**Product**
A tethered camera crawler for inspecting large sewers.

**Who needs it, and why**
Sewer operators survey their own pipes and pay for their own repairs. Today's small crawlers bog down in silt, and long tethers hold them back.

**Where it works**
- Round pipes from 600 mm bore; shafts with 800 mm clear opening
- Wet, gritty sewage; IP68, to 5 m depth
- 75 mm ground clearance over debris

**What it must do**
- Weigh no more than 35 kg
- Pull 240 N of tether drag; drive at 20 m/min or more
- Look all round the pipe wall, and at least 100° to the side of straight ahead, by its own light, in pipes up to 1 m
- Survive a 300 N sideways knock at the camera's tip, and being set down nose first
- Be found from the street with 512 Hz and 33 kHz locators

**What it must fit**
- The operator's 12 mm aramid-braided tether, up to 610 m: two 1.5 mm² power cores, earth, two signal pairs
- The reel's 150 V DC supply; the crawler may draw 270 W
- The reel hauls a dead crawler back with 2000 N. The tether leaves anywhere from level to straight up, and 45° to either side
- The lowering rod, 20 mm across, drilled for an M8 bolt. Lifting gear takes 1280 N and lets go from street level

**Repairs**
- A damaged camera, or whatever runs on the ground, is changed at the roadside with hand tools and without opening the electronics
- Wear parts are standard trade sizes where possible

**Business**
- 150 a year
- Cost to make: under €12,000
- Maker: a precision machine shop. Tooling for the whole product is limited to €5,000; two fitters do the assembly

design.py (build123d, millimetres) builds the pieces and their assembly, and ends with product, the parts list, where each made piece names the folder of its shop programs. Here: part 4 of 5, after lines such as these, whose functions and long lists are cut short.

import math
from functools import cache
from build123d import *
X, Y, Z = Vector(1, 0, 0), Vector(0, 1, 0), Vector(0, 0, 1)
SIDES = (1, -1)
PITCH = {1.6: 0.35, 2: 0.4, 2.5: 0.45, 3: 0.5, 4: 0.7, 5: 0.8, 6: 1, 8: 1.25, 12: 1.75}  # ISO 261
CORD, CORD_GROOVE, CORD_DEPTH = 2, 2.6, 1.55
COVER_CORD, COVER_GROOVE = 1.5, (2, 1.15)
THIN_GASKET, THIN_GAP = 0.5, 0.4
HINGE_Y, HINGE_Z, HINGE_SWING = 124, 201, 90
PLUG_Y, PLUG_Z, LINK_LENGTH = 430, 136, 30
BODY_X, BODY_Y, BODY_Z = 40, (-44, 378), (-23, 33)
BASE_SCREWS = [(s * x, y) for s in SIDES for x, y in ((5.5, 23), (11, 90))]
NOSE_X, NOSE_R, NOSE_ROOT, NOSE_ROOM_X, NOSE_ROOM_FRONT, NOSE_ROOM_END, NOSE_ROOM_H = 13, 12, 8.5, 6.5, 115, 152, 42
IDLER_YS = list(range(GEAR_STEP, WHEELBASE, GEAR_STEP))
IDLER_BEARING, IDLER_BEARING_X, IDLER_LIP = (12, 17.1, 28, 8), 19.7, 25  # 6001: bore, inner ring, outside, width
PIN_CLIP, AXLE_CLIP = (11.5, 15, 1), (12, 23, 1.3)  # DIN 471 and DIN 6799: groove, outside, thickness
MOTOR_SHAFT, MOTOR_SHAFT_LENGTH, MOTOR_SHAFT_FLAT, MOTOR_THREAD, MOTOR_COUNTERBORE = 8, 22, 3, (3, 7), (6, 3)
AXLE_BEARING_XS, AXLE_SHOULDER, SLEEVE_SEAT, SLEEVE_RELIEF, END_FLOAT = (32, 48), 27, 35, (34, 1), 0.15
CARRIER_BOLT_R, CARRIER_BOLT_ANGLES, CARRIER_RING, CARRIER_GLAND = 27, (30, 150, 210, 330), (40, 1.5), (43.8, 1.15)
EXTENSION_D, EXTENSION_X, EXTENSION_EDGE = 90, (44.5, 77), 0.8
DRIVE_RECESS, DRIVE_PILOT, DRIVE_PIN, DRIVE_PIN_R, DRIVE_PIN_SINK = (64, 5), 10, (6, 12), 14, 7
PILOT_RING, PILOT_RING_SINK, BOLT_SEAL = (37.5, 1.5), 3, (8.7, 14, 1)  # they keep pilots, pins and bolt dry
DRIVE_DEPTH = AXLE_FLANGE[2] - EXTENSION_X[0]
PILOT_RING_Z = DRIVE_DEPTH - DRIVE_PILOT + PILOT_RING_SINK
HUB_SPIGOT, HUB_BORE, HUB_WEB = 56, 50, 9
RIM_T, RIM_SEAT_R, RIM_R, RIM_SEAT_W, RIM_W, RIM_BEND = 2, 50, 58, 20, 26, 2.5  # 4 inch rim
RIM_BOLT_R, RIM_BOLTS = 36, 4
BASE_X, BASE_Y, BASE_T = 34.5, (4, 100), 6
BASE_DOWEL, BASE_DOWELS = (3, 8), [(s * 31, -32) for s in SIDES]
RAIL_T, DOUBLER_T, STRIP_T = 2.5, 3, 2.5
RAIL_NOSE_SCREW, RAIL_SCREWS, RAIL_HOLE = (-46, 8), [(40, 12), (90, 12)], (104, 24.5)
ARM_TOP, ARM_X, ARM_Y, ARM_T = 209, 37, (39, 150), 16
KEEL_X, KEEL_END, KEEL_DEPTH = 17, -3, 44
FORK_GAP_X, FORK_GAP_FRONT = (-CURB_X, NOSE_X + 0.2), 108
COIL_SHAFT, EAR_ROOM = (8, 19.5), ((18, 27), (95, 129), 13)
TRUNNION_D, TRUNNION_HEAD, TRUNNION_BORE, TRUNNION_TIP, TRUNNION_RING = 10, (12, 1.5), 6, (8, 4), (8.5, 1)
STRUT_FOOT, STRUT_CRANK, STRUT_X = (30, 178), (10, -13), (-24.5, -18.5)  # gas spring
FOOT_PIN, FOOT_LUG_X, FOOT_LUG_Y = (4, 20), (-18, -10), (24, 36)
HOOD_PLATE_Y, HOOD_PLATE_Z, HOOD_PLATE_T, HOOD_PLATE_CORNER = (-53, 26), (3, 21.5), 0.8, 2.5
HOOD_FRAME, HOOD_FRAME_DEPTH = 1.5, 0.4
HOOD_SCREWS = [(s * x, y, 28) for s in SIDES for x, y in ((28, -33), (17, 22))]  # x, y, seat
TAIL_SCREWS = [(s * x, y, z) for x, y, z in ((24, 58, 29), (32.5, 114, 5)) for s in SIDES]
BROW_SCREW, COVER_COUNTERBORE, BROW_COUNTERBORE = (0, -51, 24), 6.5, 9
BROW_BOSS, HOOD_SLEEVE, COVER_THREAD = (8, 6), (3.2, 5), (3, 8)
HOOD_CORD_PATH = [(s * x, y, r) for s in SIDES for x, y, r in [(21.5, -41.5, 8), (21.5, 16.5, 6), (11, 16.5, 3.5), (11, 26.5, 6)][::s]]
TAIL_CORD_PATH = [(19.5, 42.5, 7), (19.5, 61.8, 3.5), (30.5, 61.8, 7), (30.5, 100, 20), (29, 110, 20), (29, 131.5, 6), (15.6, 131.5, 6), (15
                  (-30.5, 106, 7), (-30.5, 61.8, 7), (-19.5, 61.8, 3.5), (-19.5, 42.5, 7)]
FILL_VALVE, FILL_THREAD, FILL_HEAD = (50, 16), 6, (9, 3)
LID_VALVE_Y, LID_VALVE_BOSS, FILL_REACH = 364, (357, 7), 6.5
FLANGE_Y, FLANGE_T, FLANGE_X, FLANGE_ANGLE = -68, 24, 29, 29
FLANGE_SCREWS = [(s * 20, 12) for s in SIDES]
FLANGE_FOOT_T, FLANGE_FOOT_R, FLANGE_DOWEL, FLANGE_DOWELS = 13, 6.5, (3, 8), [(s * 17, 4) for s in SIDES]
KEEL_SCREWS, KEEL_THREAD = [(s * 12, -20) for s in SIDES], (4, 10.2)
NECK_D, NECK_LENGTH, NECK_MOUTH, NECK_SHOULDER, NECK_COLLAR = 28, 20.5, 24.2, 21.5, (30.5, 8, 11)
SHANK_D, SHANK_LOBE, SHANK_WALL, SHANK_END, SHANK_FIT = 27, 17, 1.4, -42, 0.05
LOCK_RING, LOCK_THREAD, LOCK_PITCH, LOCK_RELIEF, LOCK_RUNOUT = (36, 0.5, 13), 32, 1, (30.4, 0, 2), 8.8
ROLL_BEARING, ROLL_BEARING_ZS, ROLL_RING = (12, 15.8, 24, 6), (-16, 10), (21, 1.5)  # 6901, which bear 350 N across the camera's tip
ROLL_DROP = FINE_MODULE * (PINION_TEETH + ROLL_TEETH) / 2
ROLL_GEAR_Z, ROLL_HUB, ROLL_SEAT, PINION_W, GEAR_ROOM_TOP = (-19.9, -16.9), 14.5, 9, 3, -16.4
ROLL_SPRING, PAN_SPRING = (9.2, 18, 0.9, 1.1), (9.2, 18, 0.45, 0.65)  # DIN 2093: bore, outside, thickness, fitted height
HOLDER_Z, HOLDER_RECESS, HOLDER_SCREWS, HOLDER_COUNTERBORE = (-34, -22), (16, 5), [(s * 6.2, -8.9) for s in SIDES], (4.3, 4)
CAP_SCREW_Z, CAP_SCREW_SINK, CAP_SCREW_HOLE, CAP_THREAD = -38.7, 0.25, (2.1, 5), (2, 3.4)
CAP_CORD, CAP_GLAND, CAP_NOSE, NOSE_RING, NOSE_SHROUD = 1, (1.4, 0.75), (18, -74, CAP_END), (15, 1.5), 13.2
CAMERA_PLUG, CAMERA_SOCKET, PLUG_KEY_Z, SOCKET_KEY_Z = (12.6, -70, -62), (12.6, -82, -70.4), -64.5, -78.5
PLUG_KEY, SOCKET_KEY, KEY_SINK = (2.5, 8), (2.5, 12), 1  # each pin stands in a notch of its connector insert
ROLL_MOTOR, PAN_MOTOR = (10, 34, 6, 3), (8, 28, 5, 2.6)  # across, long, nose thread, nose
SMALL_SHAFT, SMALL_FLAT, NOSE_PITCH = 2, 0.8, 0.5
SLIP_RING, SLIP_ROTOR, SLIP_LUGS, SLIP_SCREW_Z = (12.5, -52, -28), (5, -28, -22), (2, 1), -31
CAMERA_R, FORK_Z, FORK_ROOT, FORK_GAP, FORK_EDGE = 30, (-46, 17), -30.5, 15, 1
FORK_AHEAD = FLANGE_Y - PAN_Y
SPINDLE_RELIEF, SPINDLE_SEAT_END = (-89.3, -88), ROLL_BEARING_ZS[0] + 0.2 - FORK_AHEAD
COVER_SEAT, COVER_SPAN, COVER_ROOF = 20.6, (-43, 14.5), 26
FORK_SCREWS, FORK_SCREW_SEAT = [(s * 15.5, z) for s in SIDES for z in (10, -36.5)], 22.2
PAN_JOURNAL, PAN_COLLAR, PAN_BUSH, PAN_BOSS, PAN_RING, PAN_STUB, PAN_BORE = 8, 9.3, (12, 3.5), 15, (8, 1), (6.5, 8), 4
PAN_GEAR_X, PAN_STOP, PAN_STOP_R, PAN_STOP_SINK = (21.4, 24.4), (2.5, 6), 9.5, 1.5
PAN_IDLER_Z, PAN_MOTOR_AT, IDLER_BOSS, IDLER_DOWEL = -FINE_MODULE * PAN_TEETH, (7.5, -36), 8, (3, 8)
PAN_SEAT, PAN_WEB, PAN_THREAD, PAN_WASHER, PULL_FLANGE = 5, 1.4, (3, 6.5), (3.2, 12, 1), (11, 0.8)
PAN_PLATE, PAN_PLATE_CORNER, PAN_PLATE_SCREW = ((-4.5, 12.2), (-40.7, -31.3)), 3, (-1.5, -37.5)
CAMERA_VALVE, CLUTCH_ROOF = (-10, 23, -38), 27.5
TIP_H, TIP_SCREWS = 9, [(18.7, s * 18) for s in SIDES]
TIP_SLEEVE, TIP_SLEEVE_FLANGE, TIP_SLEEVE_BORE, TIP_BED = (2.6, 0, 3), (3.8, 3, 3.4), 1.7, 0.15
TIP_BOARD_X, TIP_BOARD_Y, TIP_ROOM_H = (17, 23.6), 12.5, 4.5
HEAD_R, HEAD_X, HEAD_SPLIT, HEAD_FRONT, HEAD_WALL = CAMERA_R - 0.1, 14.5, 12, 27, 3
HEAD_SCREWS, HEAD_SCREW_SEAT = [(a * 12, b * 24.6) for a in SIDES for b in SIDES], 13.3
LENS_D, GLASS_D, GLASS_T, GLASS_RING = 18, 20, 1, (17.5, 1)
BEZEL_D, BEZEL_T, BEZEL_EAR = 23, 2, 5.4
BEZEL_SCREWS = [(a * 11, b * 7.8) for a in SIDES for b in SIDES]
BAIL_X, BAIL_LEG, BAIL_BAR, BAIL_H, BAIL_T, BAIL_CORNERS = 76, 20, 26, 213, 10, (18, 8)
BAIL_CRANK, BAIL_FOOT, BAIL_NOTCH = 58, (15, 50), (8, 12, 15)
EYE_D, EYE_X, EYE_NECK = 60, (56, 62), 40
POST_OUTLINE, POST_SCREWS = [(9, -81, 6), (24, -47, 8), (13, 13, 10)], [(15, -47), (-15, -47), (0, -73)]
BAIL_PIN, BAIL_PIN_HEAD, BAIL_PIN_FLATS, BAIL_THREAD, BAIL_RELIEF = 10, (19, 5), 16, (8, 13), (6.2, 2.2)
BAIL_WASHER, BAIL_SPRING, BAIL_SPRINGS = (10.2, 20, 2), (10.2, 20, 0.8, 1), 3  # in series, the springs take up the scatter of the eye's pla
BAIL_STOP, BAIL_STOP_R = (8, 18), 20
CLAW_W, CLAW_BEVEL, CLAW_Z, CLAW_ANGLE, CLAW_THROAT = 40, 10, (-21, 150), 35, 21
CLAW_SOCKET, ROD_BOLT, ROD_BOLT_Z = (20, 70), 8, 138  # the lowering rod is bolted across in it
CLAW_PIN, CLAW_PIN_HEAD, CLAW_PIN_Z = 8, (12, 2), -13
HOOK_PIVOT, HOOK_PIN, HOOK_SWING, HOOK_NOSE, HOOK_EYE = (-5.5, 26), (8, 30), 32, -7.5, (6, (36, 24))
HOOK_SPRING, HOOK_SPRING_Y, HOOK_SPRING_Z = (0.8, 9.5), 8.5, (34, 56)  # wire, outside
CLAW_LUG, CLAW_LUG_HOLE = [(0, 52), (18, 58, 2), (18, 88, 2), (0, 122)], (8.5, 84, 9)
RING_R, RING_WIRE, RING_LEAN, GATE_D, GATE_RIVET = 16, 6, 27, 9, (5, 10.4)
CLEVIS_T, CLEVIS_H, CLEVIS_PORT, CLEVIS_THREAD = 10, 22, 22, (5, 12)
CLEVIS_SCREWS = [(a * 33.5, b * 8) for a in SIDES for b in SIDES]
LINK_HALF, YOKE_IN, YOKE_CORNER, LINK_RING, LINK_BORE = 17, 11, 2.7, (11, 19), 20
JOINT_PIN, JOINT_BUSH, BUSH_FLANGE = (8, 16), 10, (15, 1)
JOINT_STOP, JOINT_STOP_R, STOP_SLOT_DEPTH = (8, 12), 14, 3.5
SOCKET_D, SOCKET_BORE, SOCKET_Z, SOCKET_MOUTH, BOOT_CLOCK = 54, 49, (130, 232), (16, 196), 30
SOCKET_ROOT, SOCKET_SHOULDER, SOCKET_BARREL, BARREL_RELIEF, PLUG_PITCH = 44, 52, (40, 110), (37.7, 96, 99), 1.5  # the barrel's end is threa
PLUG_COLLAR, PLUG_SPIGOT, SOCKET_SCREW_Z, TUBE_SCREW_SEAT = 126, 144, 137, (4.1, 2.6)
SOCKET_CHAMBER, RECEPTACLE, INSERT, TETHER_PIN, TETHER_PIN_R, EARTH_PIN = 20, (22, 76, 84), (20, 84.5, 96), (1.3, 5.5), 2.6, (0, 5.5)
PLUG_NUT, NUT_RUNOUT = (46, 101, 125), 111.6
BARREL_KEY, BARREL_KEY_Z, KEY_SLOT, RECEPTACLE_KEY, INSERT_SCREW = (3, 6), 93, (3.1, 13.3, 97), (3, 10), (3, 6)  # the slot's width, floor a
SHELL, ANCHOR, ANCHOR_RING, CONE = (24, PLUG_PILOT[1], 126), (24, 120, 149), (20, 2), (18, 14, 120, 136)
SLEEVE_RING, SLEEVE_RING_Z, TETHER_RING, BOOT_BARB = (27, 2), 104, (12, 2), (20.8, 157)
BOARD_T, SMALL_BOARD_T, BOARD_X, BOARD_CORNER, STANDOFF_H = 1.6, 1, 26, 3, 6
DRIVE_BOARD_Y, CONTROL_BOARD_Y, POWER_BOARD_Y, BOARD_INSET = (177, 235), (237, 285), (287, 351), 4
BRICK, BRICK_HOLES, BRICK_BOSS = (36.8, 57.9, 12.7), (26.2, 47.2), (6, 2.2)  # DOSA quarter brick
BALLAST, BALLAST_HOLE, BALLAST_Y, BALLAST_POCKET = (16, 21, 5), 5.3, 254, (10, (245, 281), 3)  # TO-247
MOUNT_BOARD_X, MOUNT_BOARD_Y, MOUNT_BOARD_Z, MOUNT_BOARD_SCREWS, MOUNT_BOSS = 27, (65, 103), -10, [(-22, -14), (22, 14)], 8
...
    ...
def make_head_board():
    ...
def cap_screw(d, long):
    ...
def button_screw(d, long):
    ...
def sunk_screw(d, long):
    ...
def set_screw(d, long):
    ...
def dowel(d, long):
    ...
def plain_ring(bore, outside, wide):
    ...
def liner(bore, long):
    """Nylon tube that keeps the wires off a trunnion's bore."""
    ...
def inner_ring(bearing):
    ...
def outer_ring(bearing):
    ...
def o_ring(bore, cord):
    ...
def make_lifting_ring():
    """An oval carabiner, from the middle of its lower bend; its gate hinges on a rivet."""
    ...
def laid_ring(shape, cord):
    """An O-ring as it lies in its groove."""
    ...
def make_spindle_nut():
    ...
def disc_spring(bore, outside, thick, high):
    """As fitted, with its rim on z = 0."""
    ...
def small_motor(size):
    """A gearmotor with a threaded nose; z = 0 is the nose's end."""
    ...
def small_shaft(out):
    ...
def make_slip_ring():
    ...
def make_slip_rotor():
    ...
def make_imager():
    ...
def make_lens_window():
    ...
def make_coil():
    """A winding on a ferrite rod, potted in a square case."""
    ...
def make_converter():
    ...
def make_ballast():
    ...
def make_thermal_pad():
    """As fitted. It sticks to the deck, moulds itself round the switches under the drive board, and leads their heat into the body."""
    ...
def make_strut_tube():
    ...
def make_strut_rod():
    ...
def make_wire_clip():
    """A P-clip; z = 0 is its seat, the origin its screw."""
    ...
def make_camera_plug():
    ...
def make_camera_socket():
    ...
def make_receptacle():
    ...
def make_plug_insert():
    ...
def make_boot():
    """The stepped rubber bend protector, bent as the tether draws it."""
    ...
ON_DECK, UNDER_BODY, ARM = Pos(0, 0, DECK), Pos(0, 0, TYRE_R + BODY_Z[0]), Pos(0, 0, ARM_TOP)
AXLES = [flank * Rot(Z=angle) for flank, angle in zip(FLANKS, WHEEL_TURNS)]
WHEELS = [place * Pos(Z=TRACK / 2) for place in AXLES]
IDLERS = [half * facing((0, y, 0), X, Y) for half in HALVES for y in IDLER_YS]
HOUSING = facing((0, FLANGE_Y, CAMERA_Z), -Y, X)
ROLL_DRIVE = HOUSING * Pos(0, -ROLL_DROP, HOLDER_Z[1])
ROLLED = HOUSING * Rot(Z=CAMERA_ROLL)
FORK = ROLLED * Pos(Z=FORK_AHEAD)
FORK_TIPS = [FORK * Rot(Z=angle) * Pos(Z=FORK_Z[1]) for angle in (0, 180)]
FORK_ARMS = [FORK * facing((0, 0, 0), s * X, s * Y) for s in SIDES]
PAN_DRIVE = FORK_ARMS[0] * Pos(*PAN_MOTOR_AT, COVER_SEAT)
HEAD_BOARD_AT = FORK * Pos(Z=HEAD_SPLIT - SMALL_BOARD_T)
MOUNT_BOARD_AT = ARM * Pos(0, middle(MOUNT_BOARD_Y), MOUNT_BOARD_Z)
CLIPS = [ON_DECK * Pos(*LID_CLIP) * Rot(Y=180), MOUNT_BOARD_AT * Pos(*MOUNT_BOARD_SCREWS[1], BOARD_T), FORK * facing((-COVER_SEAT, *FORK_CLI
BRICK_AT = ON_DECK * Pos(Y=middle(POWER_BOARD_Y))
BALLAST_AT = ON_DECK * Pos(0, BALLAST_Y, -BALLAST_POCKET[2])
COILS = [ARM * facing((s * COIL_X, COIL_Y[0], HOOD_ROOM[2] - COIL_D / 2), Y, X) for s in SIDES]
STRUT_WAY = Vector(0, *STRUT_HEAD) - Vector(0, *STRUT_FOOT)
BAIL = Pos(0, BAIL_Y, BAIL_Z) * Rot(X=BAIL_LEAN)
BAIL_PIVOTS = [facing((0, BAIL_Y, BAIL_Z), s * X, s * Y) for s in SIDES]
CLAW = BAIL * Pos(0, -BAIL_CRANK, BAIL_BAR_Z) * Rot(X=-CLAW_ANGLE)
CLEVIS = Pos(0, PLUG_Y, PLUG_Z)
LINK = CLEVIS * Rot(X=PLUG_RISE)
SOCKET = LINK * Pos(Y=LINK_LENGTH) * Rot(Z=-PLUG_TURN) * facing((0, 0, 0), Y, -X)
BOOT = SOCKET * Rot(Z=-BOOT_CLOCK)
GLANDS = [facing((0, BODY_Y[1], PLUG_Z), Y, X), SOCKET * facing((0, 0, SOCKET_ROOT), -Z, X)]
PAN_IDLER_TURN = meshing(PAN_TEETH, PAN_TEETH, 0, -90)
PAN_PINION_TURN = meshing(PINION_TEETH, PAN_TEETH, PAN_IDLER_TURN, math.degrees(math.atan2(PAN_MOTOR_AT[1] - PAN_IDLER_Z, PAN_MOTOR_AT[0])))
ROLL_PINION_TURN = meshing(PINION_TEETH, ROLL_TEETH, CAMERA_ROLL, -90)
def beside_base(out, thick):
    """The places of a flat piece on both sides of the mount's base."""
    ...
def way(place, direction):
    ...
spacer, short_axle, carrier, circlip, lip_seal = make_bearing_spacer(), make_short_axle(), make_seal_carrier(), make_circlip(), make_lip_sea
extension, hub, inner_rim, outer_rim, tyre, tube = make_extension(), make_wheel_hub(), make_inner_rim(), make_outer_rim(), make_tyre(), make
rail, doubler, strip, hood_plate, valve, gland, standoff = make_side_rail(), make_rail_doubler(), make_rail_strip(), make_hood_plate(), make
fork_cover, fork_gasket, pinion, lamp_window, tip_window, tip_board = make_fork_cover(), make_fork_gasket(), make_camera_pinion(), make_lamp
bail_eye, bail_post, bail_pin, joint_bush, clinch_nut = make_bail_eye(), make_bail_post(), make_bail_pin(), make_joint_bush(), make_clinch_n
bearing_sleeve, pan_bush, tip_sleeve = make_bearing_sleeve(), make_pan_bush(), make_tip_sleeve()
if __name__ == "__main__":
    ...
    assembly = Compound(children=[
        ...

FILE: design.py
        *[p * Pos(Z=IDLER_BEARING_X) * inner_ring(IDLER_BEARING) for p in IDLERS],  # Idler bearing inner
        *[p * Pos(Z=IDLER_BEARING_X) * outer_ring(IDLER_BEARING) for p in IDLERS],  # Idler bearing outer
        *[p * Pos(Z=IDLER_BEARING_X - PIN_CLIP[2]) * Rot(Z=-90) * circlip for p in IDLERS],  # Idler clip

        *[p * Pos(Z=EXTENSION_X[0]) * extension for p in AXLES],  # Extension
        *[p * Pos(Z=EXTENSION_X[1]) * hub for p in AXLES],  # Wheel hub
        *[p * Pos(x, y, face + DRIVE_DEPTH - DRIVE_PIN_SINK) * dowel(*DRIVE_PIN) for p in AXLES for face in EXTENSION_X for x, y in DRIVE_PINS],  # Drive pin
        *[p * Pos(Z=face + PILOT_RING_Z) * o_ring(*PILOT_RING) for p in AXLES for face in EXTENSION_X],  # Pilot O-ring
        *[p * Pos(Z=EXTENSION_X[1] + DRIVE_DEPTH + HUB_WEB) * plain_ring(*BOLT_SEAL) for p in AXLES],  # Wheel bolt washer
        *[p * Pos(Z=EXTENSION_X[1] + DRIVE_DEPTH + HUB_WEB + BOLT_SEAL[2]) * cap_screw(8, 55) for p in AXLES],  # Wheel bolt
        *[p * Rot(X=180) * inner_rim for p in WHEELS],  # Inner rim
        *[p * outer_rim for p in WHEELS],  # Outer rim
        *[p * Pos(x, y, RIM_T) * clinch_nut for p in WHEELS for x, y in RIM_TIES],  # Rim tie nut
        *[p * facing((x, y, -RIM_T), -Z) * cap_screw(5, 8) for p in WHEELS for x, y in RIM_TIES],  # Rim tie screw
        *[p * Pos(x, y, RIM_T) * cap_screw(6, 16) for p in WHEELS for x, y in RIM_HOLES],  # Rim screw
        *[p * tyre for p in WHEELS],  # Tyre
        *[p * tube for p in WHEELS],  # Inner tube

        ON_DECK * Pos(EARTH_AT) * plain_ring(*EARTH_WASHER),  # Earth lock washer-1
        ON_DECK * Pos(*EARTH_AT, EARTH_WASHER[2] + EARTH_LUG) * cap_screw(4, 6),  # Earth screw-1
        BRICK_AT * make_converter(),  # Converter-1
        BRICK_AT * Pos(Z=BRICK[2]) * make_power_board(),  # Power board-1
        *[BRICK_AT * Pos(x, y, BRICK[2] + BOARD_T) * cap_screw(3, 20) for x, y in BRICK_SCREWS],  # Converter screw
        BALLAST_AT * make_ballast(),  # Brake resistor-1
        BALLAST_AT * Pos(Z=BALLAST[2]) * button_screw(3, 10),  # Resistor screw-1
        *[ON_DECK * Pos(x, y) * standoff for x, y in STANDOFFS],  # Standoff
        ON_DECK * Pos(Y=middle(DRIVE_BOARD_Y)) * make_thermal_pad(),  # Thermal pad-1
        ON_DECK * Pos(0, middle(DRIVE_BOARD_Y), STANDOFF_H) * make_drive_board(),  # Drive board-1
        ON_DECK * Pos(0, middle(CONTROL_BOARD_Y), STANDOFF_H) * make_control_board(),  # Control board-1
        *[ON_DECK * Pos(x, y, STANDOFF_H + BOARD_T) * cap_screw(3, 5) for x, y in STANDOFFS],  # Board screw

        ON_DECK * make_mount_base(),  # Mount base-1
        *[ON_DECK * Pos(x, y, -BASE_DOWEL[1] / 2) * dowel(*BASE_DOWEL) for x, y in BASE_DOWELS],  # Base dowel
        *[ON_DECK * Pos(x, y, BASE_T) * cap_screw(4, 12) for x, y in BASE_SCREWS],  # Base screw
        *[p * doubler for p in beside_base(0, DOUBLER_T)],  # Rail doubler
        *[p * rail for p in beside_base(DOUBLER_T, RAIL_T)],  # Side rail
        *[p * strip for p in beside_base(DOUBLER_T + RAIL_T, STRIP_T)],  # Rail strip
        *[ON_DECK * facing((s * BODY_X, *RAIL_NOSE_SCREW), s * X) * button_screw(5, 16) for s in SIDES],  # Rail nose screw
        *[ON_DECK * facing((s * (BODY_X + STRIP_T), y, z), s * X) * button_screw(3, 14) for s in SIDES for y, z in RAIL_SCREWS],  # Rail screw
        ARM * make_mount_arm(),  # Mount arm-1
        facing((ARM_X, HINGE_Y, HINGE_Z), -X, -Y) * make_hollow_trunnion(),  # Hollow trunnion-1
        facing((middle((NOSE_ROOM_X, FORK_GAP_X[1])), HINGE_Y, HINGE_Z), X) * o_ring(*TRUNNION_RING),  # Trunnion O-ring-1
        facing((NOSE_ROOM_X, HINGE_Y, HINGE_Z), X) * liner(TRUNNION_BORE, EAR_ROOM[0][0] - NOSE_ROOM_X),  # Hinge liner-1
        facing((-ARM_X, HINGE_Y, HINGE_Z), X) * make_plain_trunnion(),  # Plain trunnion-1
        facing((middle(STRUT_X), *STRUT_FOOT), STRUT_WAY, X) * make_strut_tube(),  # Gas spring tube-1
        facing((middle(STRUT_X), *STRUT_HEAD), -STRUT_WAY, X) * make_strut_rod(),  # Gas spring rod-1
        facing((0.1 - BASE_X, *STRUT_FOOT), X) * dowel(*FOOT_PIN),  # Gas spring pin-1
        facing((0.1 - BASE_X, *STRUT_HEAD), X) * make_crank_pin(),  # Crank pin-1
        ARM * Pos(Z=-COVER_GROOVE[1] / 2) * laid_ring(outline(HOOD_CORD_PATH), COVER_CORD),  # Hood seal-1
        ARM * Pos(Z=-COVER_GROOVE[1] / 2) * laid_ring(outline(TAIL_CORD_PATH), COVER_CORD),  # Tail seal-1
        ARM * make_hood(),  # Hood-1
        ARM * make_tail(),  # Tail-1
        *[ARM * facing((s * (ARM_X - HOOD_PLATE_T - HOOD_FRAME_DEPTH), middle(HOOD_PLATE_Y), middle(HOOD_PLATE_Z)), s * X, Y) * hood_plate for s in SIDES],  # Hood plate
        *[ARM * Pos(x, y) * plain_ring(*HOOD_SLEEVE, seat) for x, y, seat in HOOD_SCREWS],  # Hood sleeve
        ARM * Pos(*BROW_SCREW[:2], BROW_BOSS[1]) * plain_ring(*HOOD_SLEEVE, BROW_SCREW[2] - BROW_BOSS[1]),  # Brow sleeve-1
        ARM * Pos(*BROW_SCREW) * cap_screw(3, 25),  # Brow screw-1
        *[ARM * Pos(*screw) * cap_screw(3, 35) for screw in HOOD_SCREWS + TAIL_SCREWS[:2]],  # Cover screw
        *[ARM * Pos(*screw) * cap_screw(3, 12) for screw in TAIL_SCREWS[2:]],  # Tail screw
        ARM * facing((ARM_X - FILL_HEAD[1], *FILL_VALVE), X) * valve,  # Fill valve-2
        COILS[0] * make_coil(),  # Locating coil-1
        COILS[1] * make_coil(),  # Sonde coil-1
        MOUNT_BOARD_AT * make_mount_board(),  # Mount board-1
        MOUNT_BOARD_AT * Pos(*MOUNT_BOARD_SCREWS[0], BOARD_T) * cap_screw(2, 5),  # Mount board screw-1
        *[p * make_wire_clip() for p in CLIPS],  # Wire clip
        CLIPS[0] * Pos(Z=2 * CLIP_T) * cap_screw(2, 5),  # Lid clip screw-1
        CLIPS[1] * Pos(Z=2 * CLIP_T) * cap_screw(2, 6),  # Clip screw-1
        CLIPS[2] * Pos(Z=2 * CLIP_T) * cap_screw(2, 4),  # Fork clip screw-1

        HOUSING * make_camera_flange(),  # Camera flange-1

        *[HOUSING * Pos(x, y, -FLANGE_T - FLANGE_DOWEL[1] / 2) * dowel(*FLANGE_DOWEL) for x, y in FLANGE_DOWELS],  # Flange dowel
        *[HOUSING * facing((x, y, FLANGE_Y - KEEL_END), -Z) * cap_screw(4, 50) for x, y in KEEL_SCREWS],  # Keel screw
        *[HOUSING * Pos(x, y) * sunk_screw(4, 35) for x, y in FLANGE_SCREWS],  # Flange screw
        HOUSING * make_camera_housing(),  # Camera housing-1
        HOUSING * make_camera_cap(),  # Camera cap-1
        HOUSING * Pos(Z=HOLDER_Z[0] - CAP_GLAND[0] / 2) * laid_ring(shank_outline(SHANK_WALL + CAP_GLAND[1] / 2), CAP_CORD),  # Cap seal-1
        *[HOUSING * facing((s * (SHANK_D / 2 - CAP_SCREW_SINK), 0, CAP_SCREW_Z), s * X) * sunk_screw(2, 4) for s in SIDES],  # Camera cap screw
        HOUSING * Pos(Z=middle(CAP_NOSE[1:])) * o_ring(*NOSE_RING),  # Camera O-ring-1
        HOUSING * make_camera_plug(),  # Camera plug-1
        HOUSING * facing((0, CAMERA_PLUG[0] / 2 - KEY_SINK, PLUG_KEY_Z), Y) * dowel(*PLUG_KEY),  # Camera plug pin-1
        HOUSING * make_lock_ring(),  # Lock ring-1
        *[HOUSING * Pos(Z=z) * inner_ring(ROLL_BEARING) for z in ROLL_BEARING_ZS],  # Rotation bearing inner
        *[HOUSING * Pos(Z=z) * outer_ring(ROLL_BEARING) for z in ROLL_BEARING_ZS],  # Rotation bearing outer
        HOUSING * Pos(Z=middle((ROLL_BEARING_ZS[1] + ROLL_BEARING[3], FORK_AHEAD + FORK_Z[0]))) * o_ring(*ROLL_RING),  # Rotation O-ring-1
        ROLLED * Pos(Z=ROLL_BEARING_ZS[0] + ROLL_BEARING[3]) * make_spindle_spacer(),  # Spindle spacer-1
        ROLLED * Pos(Z=ROLL_GEAR_Z[0]) * make_rotation_wheel(),  # Rotation wheel-1
        ROLLED * facing((0, 0, ROLL_GEAR_Z[0]), -Z) * disc_spring(*ROLL_SPRING),  # Rotation disc spring-1
        FORK * facing((0, 0, SPINDLE_RELIEF[1]), -Z) * make_spindle_nut(),  # Spindle nut-1
        HOUSING * make_motor_holder(),  # Motor holder-1
        *[HOUSING * Pos(x, y, HOLDER_Z[1] - HOLDER_COUNTERBORE[1]) * cap_screw(2, 12) for x, y in HOLDER_SCREWS],  # Holder screw
        HOUSING * make_camera_socket(),  # Camera socket-1
        HOUSING * facing((0, CAMERA_SOCKET[0] / 2 - KEY_SINK, SOCKET_KEY_Z), Y) * dowel(*SOCKET_KEY),  # Camera socket pin-1
        ROLL_DRIVE * small_motor(ROLL_MOTOR),  # Rotation motor-1
        ROLL_DRIVE * Rot(Z=ROLL_PINION_TURN) * small_shaft(ROLL_GEAR_Z[1] - HOLDER_Z[1]),  # Rotation motor shaft-1
        HOUSING * Pos(0, -ROLL_DROP, middle(ROLL_GEAR_Z) - PINION_W / 2) * Rot(Z=ROLL_PINION_TURN) * pinion,  # Camera pinion-1
        HOUSING * Pos(Z=SLIP_RING[2]) * make_slip_ring(),  # Slip ring-1
        ROLLED * Pos(Z=SLIP_RING[2]) * make_slip_rotor(),  # Slip ring rotor-1
        HOUSING * facing((0, SLIP_RING[0] / 2 + 5, SLIP_SCREW_Z), Y) * set_screw(3, 5),  # Slip ring set screw-1
        FORK * make_fork(),  # Fork-1
        FORK * facing(CAMERA_VALVE, Y) * valve,  # Fill valve-3
        *[p * Pos(Z=COVER_SEAT + THIN_GAP) * fork_cover for p in FORK_ARMS],  # Fork cover
        *[p * Pos(Z=COVER_SEAT + (THIN_GAP - THIN_GASKET) / 2) * fork_gasket for p in FORK_ARMS],  # Fork gasket
        *[p * Pos(x, y, FORK_SCREW_SEAT) * cap_screw(2, 6) for p in FORK_ARMS for x, y in FORK_SCREWS],  # Fork screw
        *[p * Pos(Z=COVER_SEAT - PAN_BUSH[1]) * pan_bush for p in FORK_ARMS],  # Pan bush
        *[p * Pos(Z=COVER_SEAT - PAN_BUSH[1] - 0.65 * PAN_RING[1]) * o_ring(*PAN_RING) for p in FORK_ARMS],  # Pan O-ring
        FORK_ARMS[0] * make_pan_hub(),  # Pan hub-1
        FORK_ARMS[0] * make_pan_wheel(),  # Pan wheel-1
        *[FORK_ARMS[0] * facing((0, 0, PAN_HUB_END - PAN_SPRING[3]), -s * Z) * disc_spring(*PAN_SPRING) for s in SIDES],  # Pan disc spring
        FORK_ARMS[0] * Pos(Z=PAN_HUB_END) * plain_ring(*PAN_WASHER),  # Clutch washer-1
        FORK_ARMS[0] * Pos(Z=PAN_HUB_END + PAN_WASHER[2]) * button_screw(3, 6),  # Clutch screw-1
        FORK_ARMS[1] * make_pan_trunnion(),  # Pan trunnion-1
        FORK_ARMS[1] * Pos(Z=PAN_STUB[1]) * liner(PAN_BORE, PAN_GEAR_X[0] + PULL_FLANGE[1] - PAN_STUB[1]),  # Pan liner-1
        FORK_ARMS[0] * Pos(0, PAN_IDLER_Z, PAN_GEAR_X[0]) * Rot(Z=PAN_IDLER_TURN) * make_pan_idler(),  # Pan idler-1
        FORK_ARMS[0] * Pos(0, PAN_IDLER_Z, COVER_SEAT - IDLER_DOWEL[1] / 2 + 0.1) * dowel(*IDLER_DOWEL),  # Pan idler pin-1
        FORK_ARMS[0] * Pos(0, -PAN_STOP_R, HEAD_X - PAN_STOP_SINK + 2 * END_FLOAT) * dowel(*PAN_STOP),  # Pan stop pin-1
        FORK_ARMS[0] * Pos(Z=COVER_SEAT) * make_pan_motor_plate(),  # Pan motor plate-1
        FORK_ARMS[0] * Pos(*PAN_PLATE_SCREW, COVER_SEAT) * cap_screw(2, 6),  # Pan plate screw-1
        PAN_DRIVE * small_motor(PAN_MOTOR),  # Pan motor-1
        PAN_DRIVE * Rot(Z=PAN_PINION_TURN) * small_shaft(PAN_GEAR_X[1] - COVER_SEAT),  # Pan motor shaft-1
        FORK_ARMS[0] * Pos(*PAN_MOTOR_AT, PAN_GEAR_X[0]) * Rot(Z=PAN_PINION_TURN) * pinion,  # Camera pinion-2
        *[p * Pos(X=middle(TIP_BOARD_X)) * tip_board for p in FORK_TIPS],  # Tip board
        *[p * tip_window for p in FORK_TIPS],  # Tip window
        *[p * Pos(x, y) * tip_sleeve for p in FORK_TIPS for x, y in TIP_SCREWS],  # Tip sleeve
        *[p * Pos(x, y, TIP_SLEEVE_FLANGE[2]) * cap_screw(1.6, 6) for p in FORK_TIPS for x, y in TIP_SCREWS],  # Tip screw
        FORK * make_head_shell(),  # Head shell-1
        FORK * Pos(Z=HEAD_SPLIT - (THIN_GAP + THIN_GASKET) / 2) * make_head_gasket(),  # Head gasket-1
        FORK * make_head_face(),  # Head face-1
        *[FORK * Pos(x, y, HEAD_SCREW_SEAT) * cap_screw(1.6, 5) for x, y in HEAD_SCREWS],  # Head screw
        *[FORK * Rot(Z=angle) * lamp_window for angle in (0, 180)],  # Lamp window
        FORK * Pos(Z=HEAD_FRONT - GLASS_T - 0.4 * GLASS_RING[1]) * o_ring(*GLASS_RING),  # Window O-ring-1
        FORK * Pos(Z=HEAD_FRONT - GLASS_T) * make_lens_window(),  # Lens window-1
        FORK * Pos(Z=HEAD_FRONT) * make_lens_bezel(),  # Lens bezel-1
        *[FORK * Pos(x, y, HEAD_FRONT + BEZEL_T / 2) * cap_screw(1.6, 4) for x, y in BEZEL_SCREWS],  # Bezel screw
        HEAD_BOARD_AT * make_head_board(),  # Head board-1
        FORK * Pos(Z=HEAD_SPLIT) * make_imager(),  # Imager-1
        *[HEAD_BOARD_AT * facing((x, y), -Z) * cap_screw(1.6, 4) for x, y in HEAD_BOARD_SCREWS],  # Head board screw

        BAIL * facing((0, BAIL_T / 2 - BAIL_CRANK, 0), -Y, X) * make_bail(),  # Bail-1
        *[BAIL * facing((x, 0, 0), X, Y) * bail_eye for x in (EYE_X[0], -EYE_X[1])],  # Bail eye
        *[p * Pos(Z=POST_X[0]) * bail_post for p in BAIL_PIVOTS],  # Bail post
        *[p * Pos(x, y, POST_X[1]) * cap_screw(5, 20) for p in BAIL_PIVOTS for x, y in POST_SCREWS],  # Post screw
        *[p * Pos(Z=POST_X[1]) * bail_pin for p in BAIL_PIVOTS],  # Bail pin
        *[p * Pos(Z=x) * plain_ring(*BAIL_WASHER) for x in (POST_X[1], EYE_X[1]) for p in BAIL_PIVOTS],  # Friction washer
        *[p * Pos(Z=EYE_X[1] + BAIL_WASHER[2] + (k + k % 2) * BAIL_SPRING[3]) * Rot(X=180 * k) * disc_spring(*BAIL_SPRING) for p in BAIL_PIVOTS for k in range(BAIL_SPRINGS)],  # Bail disc spring
        *[p * Pos(0, -BAIL_STOP_R, EYE_X[1] - BAIL_STOP[1]) * dowel(*BAIL_STOP) for p in BAIL_PIVOTS],  # Bail stop pin
        CLAW * make_claw(),  # Claw-1
        CLAW * facing((0, -CLAW_W / 2, CLAW_PIN_Z), Y) * make_claw_pin(),  # Claw pin-1
        CLAW * facing((-BAIL_T / 2, 0, 0), X, Y) * make_claw_hook(),  # Claw hook-1
        CLAW * facing((-CLAW_W / 2, *HOOK_PIVOT), X) * dowel(*HOOK_PIN),  # Hook pin-1
        CLAW * Pos(0, HOOK_SPRING_Y, HOOK_SPRING_Z[0]) * make_hook_spring(),  # Hook spring-1
        CLAW * facing((-CLAW_W / 2, 0, ROD_BOLT_Z), -X) * cap_screw(ROD_BOLT, CLAW_W),  # Rod bolt-1
        CLAW * facing((BAIL_T / 2, -CLAW_W / 2, 0), -X, -Y) * make_claw_lug(),  # Claw lug-1
        CLAW * facing((0, -CLAW_W / 2 - CLAW_LUG_HOLE[0], CLAW_LUG_HOLE[1] + RING_R + 0.48), -Y, X) * Rot(Z=RING_LEAN) * make_lifting_ring(),  # Lifting ring-1

        CLEVIS * make_clevis(),  # Clevis-1
        *[facing((x, BODY_Y[1] + CLEVIS_T, PLUG_Z + z), Y) * cap_screw(5, 20) for x, z in CLEVIS_SCREWS],  # Clevis screw
        LINK * make_cross_link(),  # Cross link-1
        *[LINK * facing(Y * y + s * YOKE_IN * axis, s * axis) * joint_bush for y, axis in ((0, X), (LINK_LENGTH, Z)) for s in SIDES],  # Joint bush
        *[LINK * facing(Y * y + s * YOKE_IN * axis, s * axis) * dowel(*JOINT_PIN) for y, axis in ((0, X), (LINK_LENGTH, Z)) for s in SIDES],  # Joint pin
        *[p * facing(JOINT_STOP_R * out, s * axis) * Pos(Z=LINK_HALF - STOP_SLOT_DEPTH + 0.5) * dowel(*JOINT_STOP) for p, axis, out in ((CLEVIS, X, -Y), (SOCKET, Y, Z)) for s in SIDES],  # Joint stop pin
        *[p * gland for p in GLANDS],  # Cable gland
        SOCKET * make_socket_fork(),  # Socket fork-1
        BOOT * Pos(Z=SOCKET_Z[0]) * make_socket_tube(),  # Socket tube-1
        *[BOOT * facing(out * SOCKET_D / 2 + Z * SOCKET_SCREW_Z, out) * button_screw(4, 12) for out in SOCKET_SCREW_WAYS],  # Tube screw
        BOOT * make_tube_collar(),  # Tube collar-1
        SOCKET * facing((0, SOCKET_BARREL[0] / 2, BARREL_KEY_Z), -Y) * dowel(*BARREL_KEY),  # Socket key-1
        SOCKET * make_receptacle(),  # Receptacle-1
        SOCKET * facing((0, RECEPTACLE[0] / 2 - KEY_SINK, middle(RECEPTACLE[1:])), Y) * dowel(*RECEPTACLE_KEY),  # Receptacle pin-1
        SOCKET * make_plug_insert(),  # Plug insert-1
        SOCKET * facing((0, KEY_SINK - INSERT[0] / 2 - INSERT_SCREW[1], middle(INSERT[1:])), -Y) * set_screw(*INSERT_SCREW),  # Insert screw-1
        SOCKET * make_plug_shell(),  # Plug shell-1
        SOCKET * make_cable_anchor(),  # Cable anchor-1
        SOCKET * Pos(Z=CONE[2]) * make_anchor_cone(),  # Anchor cone-1
        SOCKET * Pos(Z=CONE[2]) * make_braid(),  # Tether braid-1
        SOCKET * Pos(Z=CONE[3] + 6) * o_ring(*ANCHOR_RING),  # Anchor O-ring-1
        SOCKET * Pos(Z=ANCHOR[2] - CORD_GROOVE / 2) * o_ring(*TETHER_RING),  # Tether O-ring-1
        SOCKET * Pos(Z=SLEEVE_RING_Z) * o_ring(*SLEEVE_RING),  # Sleeve O-ring-1
        SOCKET * make_plug_sleeve(),  # Plug sleeve-1
        SOCKET * make_plug_nut(),  # Plug nut-1
        BOOT * make_boot(),  # Bend protector-1
    ])

    # ======== The product

    def copies(piece, *numbers):
        return [f"{piece}-{n}" for n in numbers]

    def every(piece, count):
        return copies(piece, *range(1, count + 1))

    def share(piece, n, each):
        return copies(piece, *range(each * (n - 1) + 1, each * n + 1))

    def nth(n, *pieces):
        return [f"{piece}-{n}" for piece in pieces]

    def made(material, finish, *names):
        return {name: {"folder": name.lower().replace(" ", "_"), "material": material, "finish": finish} for name in names}

    def unit(bought, material, finish, grams, **more):
        return {"bought": bought, "material": material, "finish": finish, "grams": grams, **more}

    def thread(male, d, start, end, pitch=None):
        return {"male": male, "d": d, "pitch": pitch or PITCH[d], "from": list(start), "to": list(end)}

    def put(what, origin, travel=60):
        return {"put": [what] if isinstance(what, str) else what, "from": list(origin), "travel": travel}

    def lead_in(what, *moves):
        return {"put": [what], "path": [list(move) for move in moves]}

    def group(name, first, *rest):
        return {"group": name, "steps": [{"put": [first]}, *rest]}

    def hinge(name, on, moves, point, axis, **more):
        return {"name": name, "type": "hinge", "on": on, "moves": moves, "at": list(point), "axis": list(axis), **more}

    STAINLESS, ALUMINIUM, BRASS = "stainless steel 304", "aluminium 6061-T6", "brass C360"
    PALE = "#d5d4d0 plastic"
    DRIVE_UNIT = "brushless motor 35 mm 48 V 90 W 10000 rpm with Hall sensors and planetary gearbox 159:1, 12 N m, 18 N m peak"
    ROLL_UNIT = "coreless DC motor 10 mm 12 V 0.75 W 8000 rpm with planetary gearbox 256:1, 0.15 N m, and Hall sensors"
    PAN_UNIT = "coreless DC motor 8 mm 12 V 0.5 W 8000 rpm with planetary gearbox 256:1, 0.06 N m, and Hall sensors"
    BEVEL_SET = "matched straight bevel gear pair, module 1.5, 18 and 36 teeth, case-hardened, hubs and bores finished to order"
    GAS_SPRING = "stainless gas spring 4/12, stroke 30, 100 N, oil-damped to 15 mm/s over its whole extension, in any position"
    SLIP_UNIT = "capsule slip ring 12.5 mm, 16 gold tracks, 1 A each, with twisted pairs on stator and rotor"
    WHEEL_NAMES = ["left front wheel", "right rear wheel", "left rear wheel", "right front wheel"]
    AXLE_NAMES = every("Stub axle", 2) + every("Short axle", 2)
    COIL_NAMES, SLEEVE_NAMES = nth(1, "Locating coil", "Sonde coil"), every("Hood sleeve", 4) + ["Brow sleeve-1"]
    IDLER_NAMES = [f"{side} idler {k + 1}" for side in ("left", "right") for k in range(len(IDLER_YS))]
    AHEAD, PAN_AXIS, ALONG = way(FORK, Z), way(FORK, X), way(SOCKET, Z)
    BEHIND, OFF_PAN = way(FORK, -Z), way(FORK, -X)

    pieces = {
        **made(BRASS, "nickel", "Body", "Bottom plate", "Plug nut"),
        **made("phosphor bronze", "brass", "Pan bush"),
        **made(BRASS, "brass", "Rotation wheel", "Pan wheel", "Cable anchor", "Anchor cone"),
        **made(ALUMINIUM, "polished aluminium", "Extension", "Wheel hub"),
        **made(ALUMINIUM, "anodised aluminium", "Lid", "Mount base", "Mount arm", "Tail", "Camera flange", "Camera housing", "Camera cap", "Fork", "Fork cover", "Head shell", "Head face", "Bail post"),
        **made(ALUMINIUM, "aluminium", "Motor bracket", "Motor holder", "Pan motor plate"),
        **made("case-hardening steel 16MnCr5", "blackened steel", "Axle gear", "Idler"),
        **made("stainless steel 420", "stainless steel", "Stub axle", "Short axle"),
        **made("stainless steel 303", "stainless steel", "Idler pin", "Bearing spacer", "Bearing sleeve", "Seal carrier", "Hollow trunnion", "Plain trunnion", "Camera pinion", "Tip sleeve", "Tube collar",
               "Spindle spacer", "Lock ring", "Pan hub", "Pan trunnion", "Lens bezel", "Crank pin", "Bail pin", "Claw pin", "Clevis", "Cross link", "Socket fork", "Plug sleeve", "Plug shell"),
        **made(STAINLESS, "stainless steel", "Side rail", "Rail doubler", "Rail strip", "Hood plate", "Bail", "Bail eye", "Claw", "Claw lug", "Claw hook", "Hook spring", "Socket tube"),
        **made("steel DC01", "#d3d8d2 paint", "Inner rim", "Outer rim"),
        **made("ABS", PALE, "Hood"),
        **made("acetal (POM)", PALE, "Pan idler"),
        **made("acrylic", "clear", "Lamp window", "Tip window"),
        **made("rubber NBR", "black rubber", "Fork gasket", "Head gasket"),
        **made("FR4", "green", "Power board", "Drive board", "Control board", "Mount board"),
        **made("FR4", "white", "Head board", "Tip board"),
        **{name: {"bought": f"{size} A2", "material": STAINLESS, "finish": "stainless steel"} for name, size in {
            "Plate screw": "ISO7380 M4x10", "Lid screw": "ISO4762 M4x12", "Bracket dowel": "ISO2338 3x8", "Base dowel": "ISO2338 3x8", "Earth screw": "ISO4762 M4x6", "Carrier screw": "ISO4762 M4x10", "Drive pin": "ISO2338 6x12",
            "Wheel bolt": "ISO4762 M8x55", "Rim screw": "ISO4762 M6x16", "Converter screw": "ISO4762 M3x20", "Board screw": "ISO4762 M3x5", "Base screw": "ISO4762 M4x12",
            "Rail nose screw": "ISO7380 M5x16", "Rail screw": "ISO7380 M3x14", "Gas spring pin": "ISO2338 4x20", "Cover screw": "ISO4762 M3x35", "Tail screw": "ISO4762 M3x12",
            "Mount board screw": "ISO4762 M2x5", "Clip screw": "ISO4762 M2x6", "Fork clip screw": "ISO4762 M2x4", "Flange screw": "ISO10642 M4x35", "Holder screw": "ISO4762 M2x12",
            "Slip ring set screw": "ISO4026 M3x5", "Fork screw": "ISO4762 M2x6", "Head screw": "ISO4762 M1.6x5", "Bezel screw": "ISO4762 M1.6x4",
            "Head board screw": "ISO4762 M1.6x4", "Pan idler pin": "ISO2338 3x8", "Bail stop pin": "ISO2338 8x18", "Clevis screw": "ISO4762 M5x20", "Joint pin": "ISO2338 8x16",
            "Joint stop pin": "ISO2338 8x12", "Tube screw": "ISO7380 M4x12", "Tie screw": "ISO4762 M4x65", "Pan stop pin": "ISO2338 2.5x6", "Rim tie screw": "ISO4762 M5x8",
            "Post screw": "ISO4762 M5x20", "Hook pin": "ISO2338 8x30", "Rod bolt": "ISO4762 M8x40", "Brow screw": "ISO4762 M3x25", "Resistor screw": "ISO7380 M3x10",
            "Lid clip screw": "ISO4762 M2x5", "Pan plate screw": "ISO4762 M2x6", "Keel screw": "ISO4762 M4x50", "Flange dowel": "ISO2338 3x8", "Camera cap screw": "ISO10642 M2x4",
            "Camera plug pin": "ISO2338 2.5x8", "Camera socket pin": "ISO2338 2.5x12", "Socket key": "ISO2338 3x6", "Receptacle pin": "ISO2338 3x10", "Insert screw": "ISO4026 M3x6"}.items()},
        **{f"{name} {ring}": {"bought": f"BEARING {size}"} for name, size in (("Idler bearing", 6001), ("Rotation bearing", 6901)) for ring in ("inner", "outer")},
        **{f"Needle bearing {ring}": unit("needle roller bearing NA4903, 17 x 30 x 13", "bearing steel 100Cr6", "steel", grams) for ring, grams in (("inner", 15), ("outer", 22))},
        **{f"Axle bearing {ring}": unit("cylindrical roller bearing NUP203, 17 x 40 x 12", "bearing steel 100Cr6", "steel", grams) for ring, grams in (("inner", 24), ("outer", 49))},
        **{name: {"bought": f"ORING {size[0]}x{size[1]}", "material": "rubber NBR"} for name, size in {
            "Carrier O-ring": CARRIER_RING, "Trunnion O-ring": TRUNNION_RING, "Rotation O-ring": ROLL_RING, "Pan O-ring": PAN_RING, "Window O-ring": GLASS_RING,
            "Anchor O-ring": ANCHOR_RING, "Sleeve O-ring": SLEEVE_RING, "Tether O-ring": TETHER_RING, "Camera O-ring": NOSE_RING, "Pilot O-ring": PILOT_RING}.items()},
        **{name: {"bought": size, "material": STAINLESS, "finish": "stainless steel"} for name, size in {
            "Rim tie nut": "CLINCH M5", "Spindle nut": "ISO4035 M8x0.75 A2 with locking patch", "Clutch screw": "ISO7380 M3x6 A2 with locking patch",
            "Tip screw": "ISO4762 M1.6x6 A2 with locking patch"}.items()},
        "Axle clip": {"bought": f"DIN6799 {AXLE_CLIP[0]}"},
        "Idler clip": unit("circlip DIN 471 12 x 1", "spring steel", "blackened steel", 0.5, flexible=True),
        **{name: {"bought": f"{size} 10.9"} for name, size in (("Bracket screw", "ISO4762 M4x45"), ("Motor screw", "ISO4762 M3x16"))},
        "Earth lock washer": unit("serrated lock washer 4.3 x 8 x 0.5, stainless", STAINLESS, "stainless steel", 0.14),
        "Pinion bearing": unit("drawn cup needle bearing HK1210, 12 x 16 x 10", "bearing steel 100Cr6", "steel", 4.6),
        "Plate seal": unit("O-ring 276 x 2", "rubber NBR", "black rubber", 3.4),
        "Lid seal": unit("O-ring 202 x 2", "rubber NBR", "black rubber", 2.5),
        "Cap seal": unit("O-ring 27 x 1", "rubber NBR", "black rubber", 0.1),
        "Wheel bolt washer": unit("bonded sealing washer M8, 8.7 x 14 x 1, stainless with NBR lip", STAINLESS, "stainless steel", 0.7),
        "Hood seal": unit("O-ring 63 x 1.5", "rubber NBR", "black rubber", 0.4),
        "Tail seal": unit("O-ring 87 x 1.5", "rubber NBR", "black rubber", 0.6),
        "Hood sleeve": unit("spacer sleeve 5 x 3.2 x 28, stainless", STAINLESS, "stainless steel", 2.6),
        "Brow sleeve": unit("spacer sleeve 5 x 3.2 x 18, stainless", STAINLESS, "stainless steel", 1.7),
        "Rotation disc spring": unit("two nested disc springs DIN 2093 C 18 x 9.2 x 0.45, 1.5 free, 400 N as fitted", "spring steel", "blackened steel", 1.3),
        "Pan disc spring": unit("disc spring DIN 2093 C 18 x 9.2 x 0.45, 1.05 free, 210 N as fitted", "spring steel", "blackened steel", 0.65),
        "Clutch washer": unit("large washer 3.2 x 12 x 1, stainless", STAINLESS, "stainless steel", 0.8),
        "Camera socket": unit("sealed 22-pole connector insert with key notch, sockets and leads, 1 A", "PBT-GF30", "black plastic", 2.5),
        "Camera plug": unit("sealed 22-pole connector insert with key notch, pins and solder cups, 1 A", "PBT-GF30", "black plastic", 1.7),
        "Brake resistor": unit("thick film power resistor TO-247, 33 ohm 100 W, insulated base, with leads", "PBT-GF30", "black plastic", 4),
        "Lip seal": unit("pressure shaft seal with dust lip 20 x 30 x 5, 5 bar", "rubber NBR", "black rubber", 4),
        "Fill valve": unit("air fill valve M6 with bonded seal and cap", STAINLESS, "stainless steel", 3, threads=[thread(True, FILL_THREAD, (0, 0, 0), (0, 0, -FILL_REACH))]),
        "Cable gland": {"bought": "GLAND M12", "finish": "nickel"},
        "Drive motor": unit(DRIVE_UNIT, "steel C45", "black paint", 540, threads=[thread(False, MOTOR_THREAD[0], (x, y, 0), (x, y, MOTOR_THREAD[1])) for x, y in MOTOR_BOLTS]),
        "Drive motor shaft": unit(DRIVE_UNIT, "hardened shaft steel", "steel", 13),
        "Bevel pinion": unit(BEVEL_SET, "case-hardening steel 16MnCr5", "steel", 30),
        "Bevel wheel": unit(BEVEL_SET, "case-hardening steel 16MnCr5", "steel", 100),
        "Friction washer": unit("bronze thrust washer 10 x 20 x 2", "phosphor bronze", "brass", 4),
        "Bail disc spring": unit("disc spring DIN 2093 B 20 x 10.2 x 0.8, 1.35 free, 650 N as fitted", "stainless spring steel 301", "stainless steel", 1.5),
        "Tether braid": unit("aramid braid of the tether", "fabric", "#d9c24a plastic", 0.3),
        "Tyre": unit("pneumatic tyre 3.00-4, diamond tread", "rubber NR", "black rubber", 620),
        "Inner tube": unit("butyl inner tube 3.00-4 with angled valve TR87 and cap", "rubber", "black rubber", 130),
        "Converter": unit("isolated DC/DC converter, quarter brick, 66 to 160 V in, 200 V surge, 48 V 300 W out", "aluminium 6061-T6", "black plastic", 70),
        "Standoff": unit("hexagon standoff M3 x 6, male and female", BRASS, "brass", 1.3, threads=[thread(True, 3, (0, 0, 0), (0, 0, -5)), thread(False, 3, (0, 0, STANDOFF_H), (0, 0, STANDOFF_H - 4.5))]),

        "Thermal pad": unit("putty-soft thermal pad 50 x 12 x 6.5, 3 W/mK, insulating, self-adhesive", "silicone", "grey rubber", 11),
        "Gas spring tube": unit(GAS_SPRING, STAINLESS, "stainless steel", 28),
        "Gas spring rod": unit(GAS_SPRING, STAINLESS, "chrome", 8),
        "Wire clip": unit("nylon P-clip for 2.3 mm", "PA6", "white plastic", 0.06),
        "Hinge liner": unit("nylon tube 6 x 0.3, cut to length", "PA6", "white plastic", 0.07),
        "Pan liner": unit("nylon tube 4 x 0.3, cut to length", "PA6", "white plastic", 0.04),
        "Locating coil": unit("potted ferrite rod coil for the locating transmitter, 10 mH", "PA6", "black plastic", 24),
        "Sonde coil": unit("potted ferrite rod coil for the locating transmitter, 1 mH", "PA6", "black plastic", 20),
        "Rotation motor": unit(ROLL_UNIT, STAINLESS, "steel", 16, threads=[thread(True, ROLL_MOTOR[2], (0, 0, -ROLL_MOTOR[3]), (0, 0, 0), NOSE_PITCH)]),
        "Rotation motor shaft": unit(ROLL_UNIT, "hardened shaft steel", "steel", 0.3),
        "Pan motor": unit(PAN_UNIT, STAINLESS, "steel", 8, threads=[thread(True, PAN_MOTOR[2], (0, 0, -PAN_MOTOR[3]), (0, 0, 0), NOSE_PITCH)]),
        "Pan motor shaft": unit(PAN_UNIT, "hardened shaft steel", "steel", 0.3),
        "Slip ring": unit(SLIP_UNIT, ALUMINIUM, "black paint", 7),
        "Slip ring rotor": unit(SLIP_UNIT, "PBT-GF30", "black plastic", 1),
        "Lens window": unit("sapphire window 20 x 1", "glass", "clear", 1.3),
        "Imager": unit("colour camera module with lens, voice coil focus and digital zoom set over I2C, balanced video out, 3.3 V 0.5 W", "PC", "black plastic", 5),
        "Lifting ring": unit("oval locking carabiner 6 x 78, stainless", STAINLESS, "stainless steel", 52),
        "Joint bush": unit("flanged polymer plain bearing 8 x 10 x 7", "acetal (POM)", "dark grey plastic", 0.4),
        "Receptacle": unit("sealed 7-pole connector insert with key notch, pins and an earth spring to its shell, 250 V 5 A", "PBT-GF30", "black plastic", 6),
        "Plug insert": unit("7-pole connector insert with key notch, sockets and solder cups, 250 V 5 A", "PBT-GF30", "#cdbb96 plastic", 7),
        "Bend protector": unit("stepped bend protector for a 12 mm cable", "rubber NBR", "#6f6d6b rubber", 50),
    }
    pieces["Bail pin"]["threads"] = [thread(True, BAIL_THREAD[0], (0, 0, -BAIL_RELIEF[1]), (0, 0, -BAIL_THREAD[1]))]
    pieces["Bail post"]["threads"] = [thread(False, BAIL_THREAD[0], (0, 0, length(POST_X)), (0, 0, 0))]
    pieces["Camera flange"]["threads"] = [thread(True, LOCK_THREAD, (0, 0, LOCK_RELIEF[2]), (0, 0, NECK_COLLAR[1]), LOCK_PITCH)]
    pieces["Lock ring"]["threads"] = [thread(False, LOCK_THREAD, (0, 0, LOCK_RING[1]), (0, 0, NECK_COLLAR[1]), LOCK_PITCH)]
    pieces["Plug nut"]["threads"] = [thread(False, SOCKET_BARREL[0], (0, 0, PLUG_NUT[1]), (0, 0, NUT_RUNOUT), PLUG_PITCH)]
    pieces["Socket fork"]["threads"] = [thread(True, SOCKET_BARREL[0], (0, 0, BARREL_RELIEF[2]), (0, 0, SOCKET_BARREL[1]), PLUG_PITCH)]

    bodies = {
        "drive base": ["Body-1"],
        **{name: [AXLE_NAMES[n - 1], *nth(n, "Axle gear", "Axle clip", "Bearing spacer", "Extension", "Wheel hub", "Wheel bolt", "Wheel bolt washer", "Inner rim", "Outer rim", "Tyre", "Inner tube"),
                  *nth(n, "Bevel wheel") * (n < 3), *nth(n, "Needle bearing inner", "Axle bearing inner"), *share("Drive pin", n, 4), *share("Pilot O-ring", n, 2),
                  *(c for piece in ("Rim screw", "Rim tie screw", "Rim tie nut") for c in share(piece, n, RIM_BOLTS))]
           for n, name in enumerate(WHEEL_NAMES, 1)},
        **{name: nth(n, "Idler", "Idler bearing outer") for n, name in enumerate(IDLER_NAMES, 1)},
        **{name: nth(n, "Drive motor shaft", "Bevel pinion") for n, name in enumerate(("left pinion", "right pinion"), 1)},
        "mount": [*nth(1, "Mount arm", "Hollow trunnion", "Trunnion O-ring", "Plain trunnion", "Hood seal", "Tail seal", "Hood", "Tail", "Brow sleeve", "Brow screw", "Locating coil", "Sonde coil", "Mount board",
                       "Hinge liner", "Crank pin", "Mount board screw", "Clip screw", "Camera flange", "Camera socket", "Camera socket pin", "Motor holder", "Rotation motor",
                       "Camera housing", "Camera cap", "Cap seal", "Camera plug", "Camera plug pin", "Camera O-ring", "Lock ring", "Slip ring", "Slip ring set screw"),
                  *nth(2, "Fill valve", "Wire clip"), *every("Cover screw", 6), *every("Hood sleeve", 4),
                  *(c for piece in ("Hood plate", "Tail screw", "Flange screw", "Keel screw", "Flange dowel", "Rotation bearing outer", "Holder screw", "Camera cap screw") for c in every(piece, 2))],
        "gas spring tube": ["Gas spring tube-1"],
        "gas spring rod": ["Gas spring rod-1"],
        "rotation pinion": nth(1, "Rotation motor shaft", "Camera pinion"),
        "fork": [*nth(1, "Fork", "Rotation O-ring", "Rotation wheel", "Rotation disc spring", "Spindle spacer", "Spindle nut", "Slip ring rotor", "Pan idler pin", "Pan stop pin", "Pan motor",
                      "Pan motor plate", "Pan plate screw", "Fork clip screw"),
                 *nth(3, "Fill valve", "Wire clip"), *every("Fork screw", 8), *every("Tip screw", 4), *every("Tip sleeve", 4),
                 *(c for piece in ("Rotation bearing inner", "Fork cover", "Fork gasket", "Pan bush", "Pan O-ring", "Tip board", "Tip window") for c in every(piece, 2))],
        "pan idler": ["Pan idler-1"],
        "pan pinion": ["Pan motor shaft-1", "Camera pinion-2"],
        "head": [*nth(1, "Head shell", "Pan hub", "Pan wheel", "Clutch washer", "Clutch screw", "Pan trunnion", "Pan liner",
                      "Head gasket", "Head face", "Window O-ring", "Lens window", "Lens bezel", "Head board", "Imager"),
                 *every("Bezel screw", 4), *every("Head screw", 4), *(c for piece in ("Pan disc spring", "Lamp window", "Head board screw") for c in every(piece, 2))],
        "bail": ["Bail-1", *every("Bail eye", 2)],
        "claw": nth(1, "Claw", "Claw pin", "Claw lug", "Lifting ring", "Hook pin", "Hook spring", "Rod bolt"),
        "hook": ["Claw hook-1"],
        "link": ["Cross link-1", *every("Joint bush", 4)],
        "socket": [*nth(1, "Socket fork", "Socket tube", "Receptacle", "Plug insert", "Plug shell", "Cable anchor", "Anchor cone", "Tether braid", "Anchor O-ring", "Plug sleeve", "Bend protector"),
                   *nth(1, "Socket key", "Receptacle pin", "Insert screw", "Plug nut", "Tube collar", "Sleeve O-ring", "Tether O-ring"),
                   "Cable gland-2", *copies("Joint stop pin", 3, 4), *copies("Joint pin", 3, 4), *every("Tube screw", 3)],
    }

    # Drive pins, and the pins and trunnions that cross a pressure wall, are pressed in with sealant. Screws in metal and the bail pins are set with medium thread locker,
    # but those with a nylon patch go in dry: no locker comes near the acrylic.
    joins = [
        *([f"Idler pin-{n}", other, "press"] for n in range(1, len(IDLERS) + 1) for other in ("Body-1", f"Idler bearing inner-{n}")),
        *([*nth(n, "Idler bearing outer", "Idler"), "press"] for n in range(1, len(IDLERS) + 1)),
        *([ring, name, "press"] for n, name in enumerate(AXLE_NAMES, 1) for ring in nth(n, "Needle bearing inner", "Axle bearing inner")),
        *([pin, host, "press"] for n, name in enumerate(AXLE_NAMES, 1) for pin, host in zip(share("Drive pin", n, 4), 2 * [name] + 2 * nth(n, "Extension"))),
        *([pin, "Body-1", "press"] for pin in every("Bracket dowel", 4) + every("Base dowel", 2)),
        *([nut, f"Outer rim-{n}", "press"] for n in range(1, 5) for nut in share("Rim tie nut", n, RIM_BOLTS)),
        *([*nth(n, "Bail stop pin", "Bail post"), "press"] for n in (1, 2)),
        *([bush, "Cross link-1", "press"] for bush in every("Joint bush", 4)),
        *([pin, host, "press"] for n, host in enumerate(("Clevis-1", "Socket fork-1"), 1) for pin in share("Joint pin", n, 2) + share("Joint stop pin", n, 2)),
        *([a, b, "press"] for a, b in (
            ("Hollow trunnion-1", "Mount arm-1"), ("Plain trunnion-1", "Mount arm-1"), ("Crank pin-1", "Mount arm-1"),
            ("Rotation bearing inner-1", "Fork-1"), ("Rotation bearing inner-2", "Fork-1"),
            ("Pan hub-1", "Head shell-1"), ("Pan trunnion-1", "Head shell-1"),
            ("Pan bush-1", "Fork-1"), ("Pan bush-2", "Fork-1"), ("Pan idler pin-1", "Fork-1"), ("Pan stop pin-1", "Fork-1"),
            ("Flange dowel-1", "Mount arm-1"), ("Flange dowel-2", "Mount arm-1"), ("Camera socket pin-1", "Mount arm-1"), ("Camera plug pin-1", "Camera cap-1"),
            ("Socket key-1", "Socket fork-1"), ("Receptacle pin-1", "Socket fork-1"), ("Cable anchor-1", "Plug shell-1"), ("Claw pin-1", "Claw-1"), ("Hook pin-1", "Claw-1"))),
        ["Tether braid-1", "Anchor cone-1", "glue"], ["Tether braid-1", "Cable anchor-1", "glue"],
        *([f"{piece}-{n}", host, "glue"] for piece, host in (("Hood plate", "Hood-1"), ("Lamp window", "Head face-1"), ("Tip board", "Fork-1"), ("Tip window", "Fork-1")) for n in (1, 2)),
        *([copy, "Hood-1", "glue"] for copy in COIL_NAMES + SLEEVE_NAMES),
        ["Camera socket-1", "Mount arm-1", "glue"], ["Camera plug-1", "Camera cap-1", "glue"],
        ["Receptacle-1", "Socket fork-1", "glue"], ["Plug insert-1", "Plug shell-1", "glue"], ["Bend protector-1", "Plug sleeve-1", "snap"],
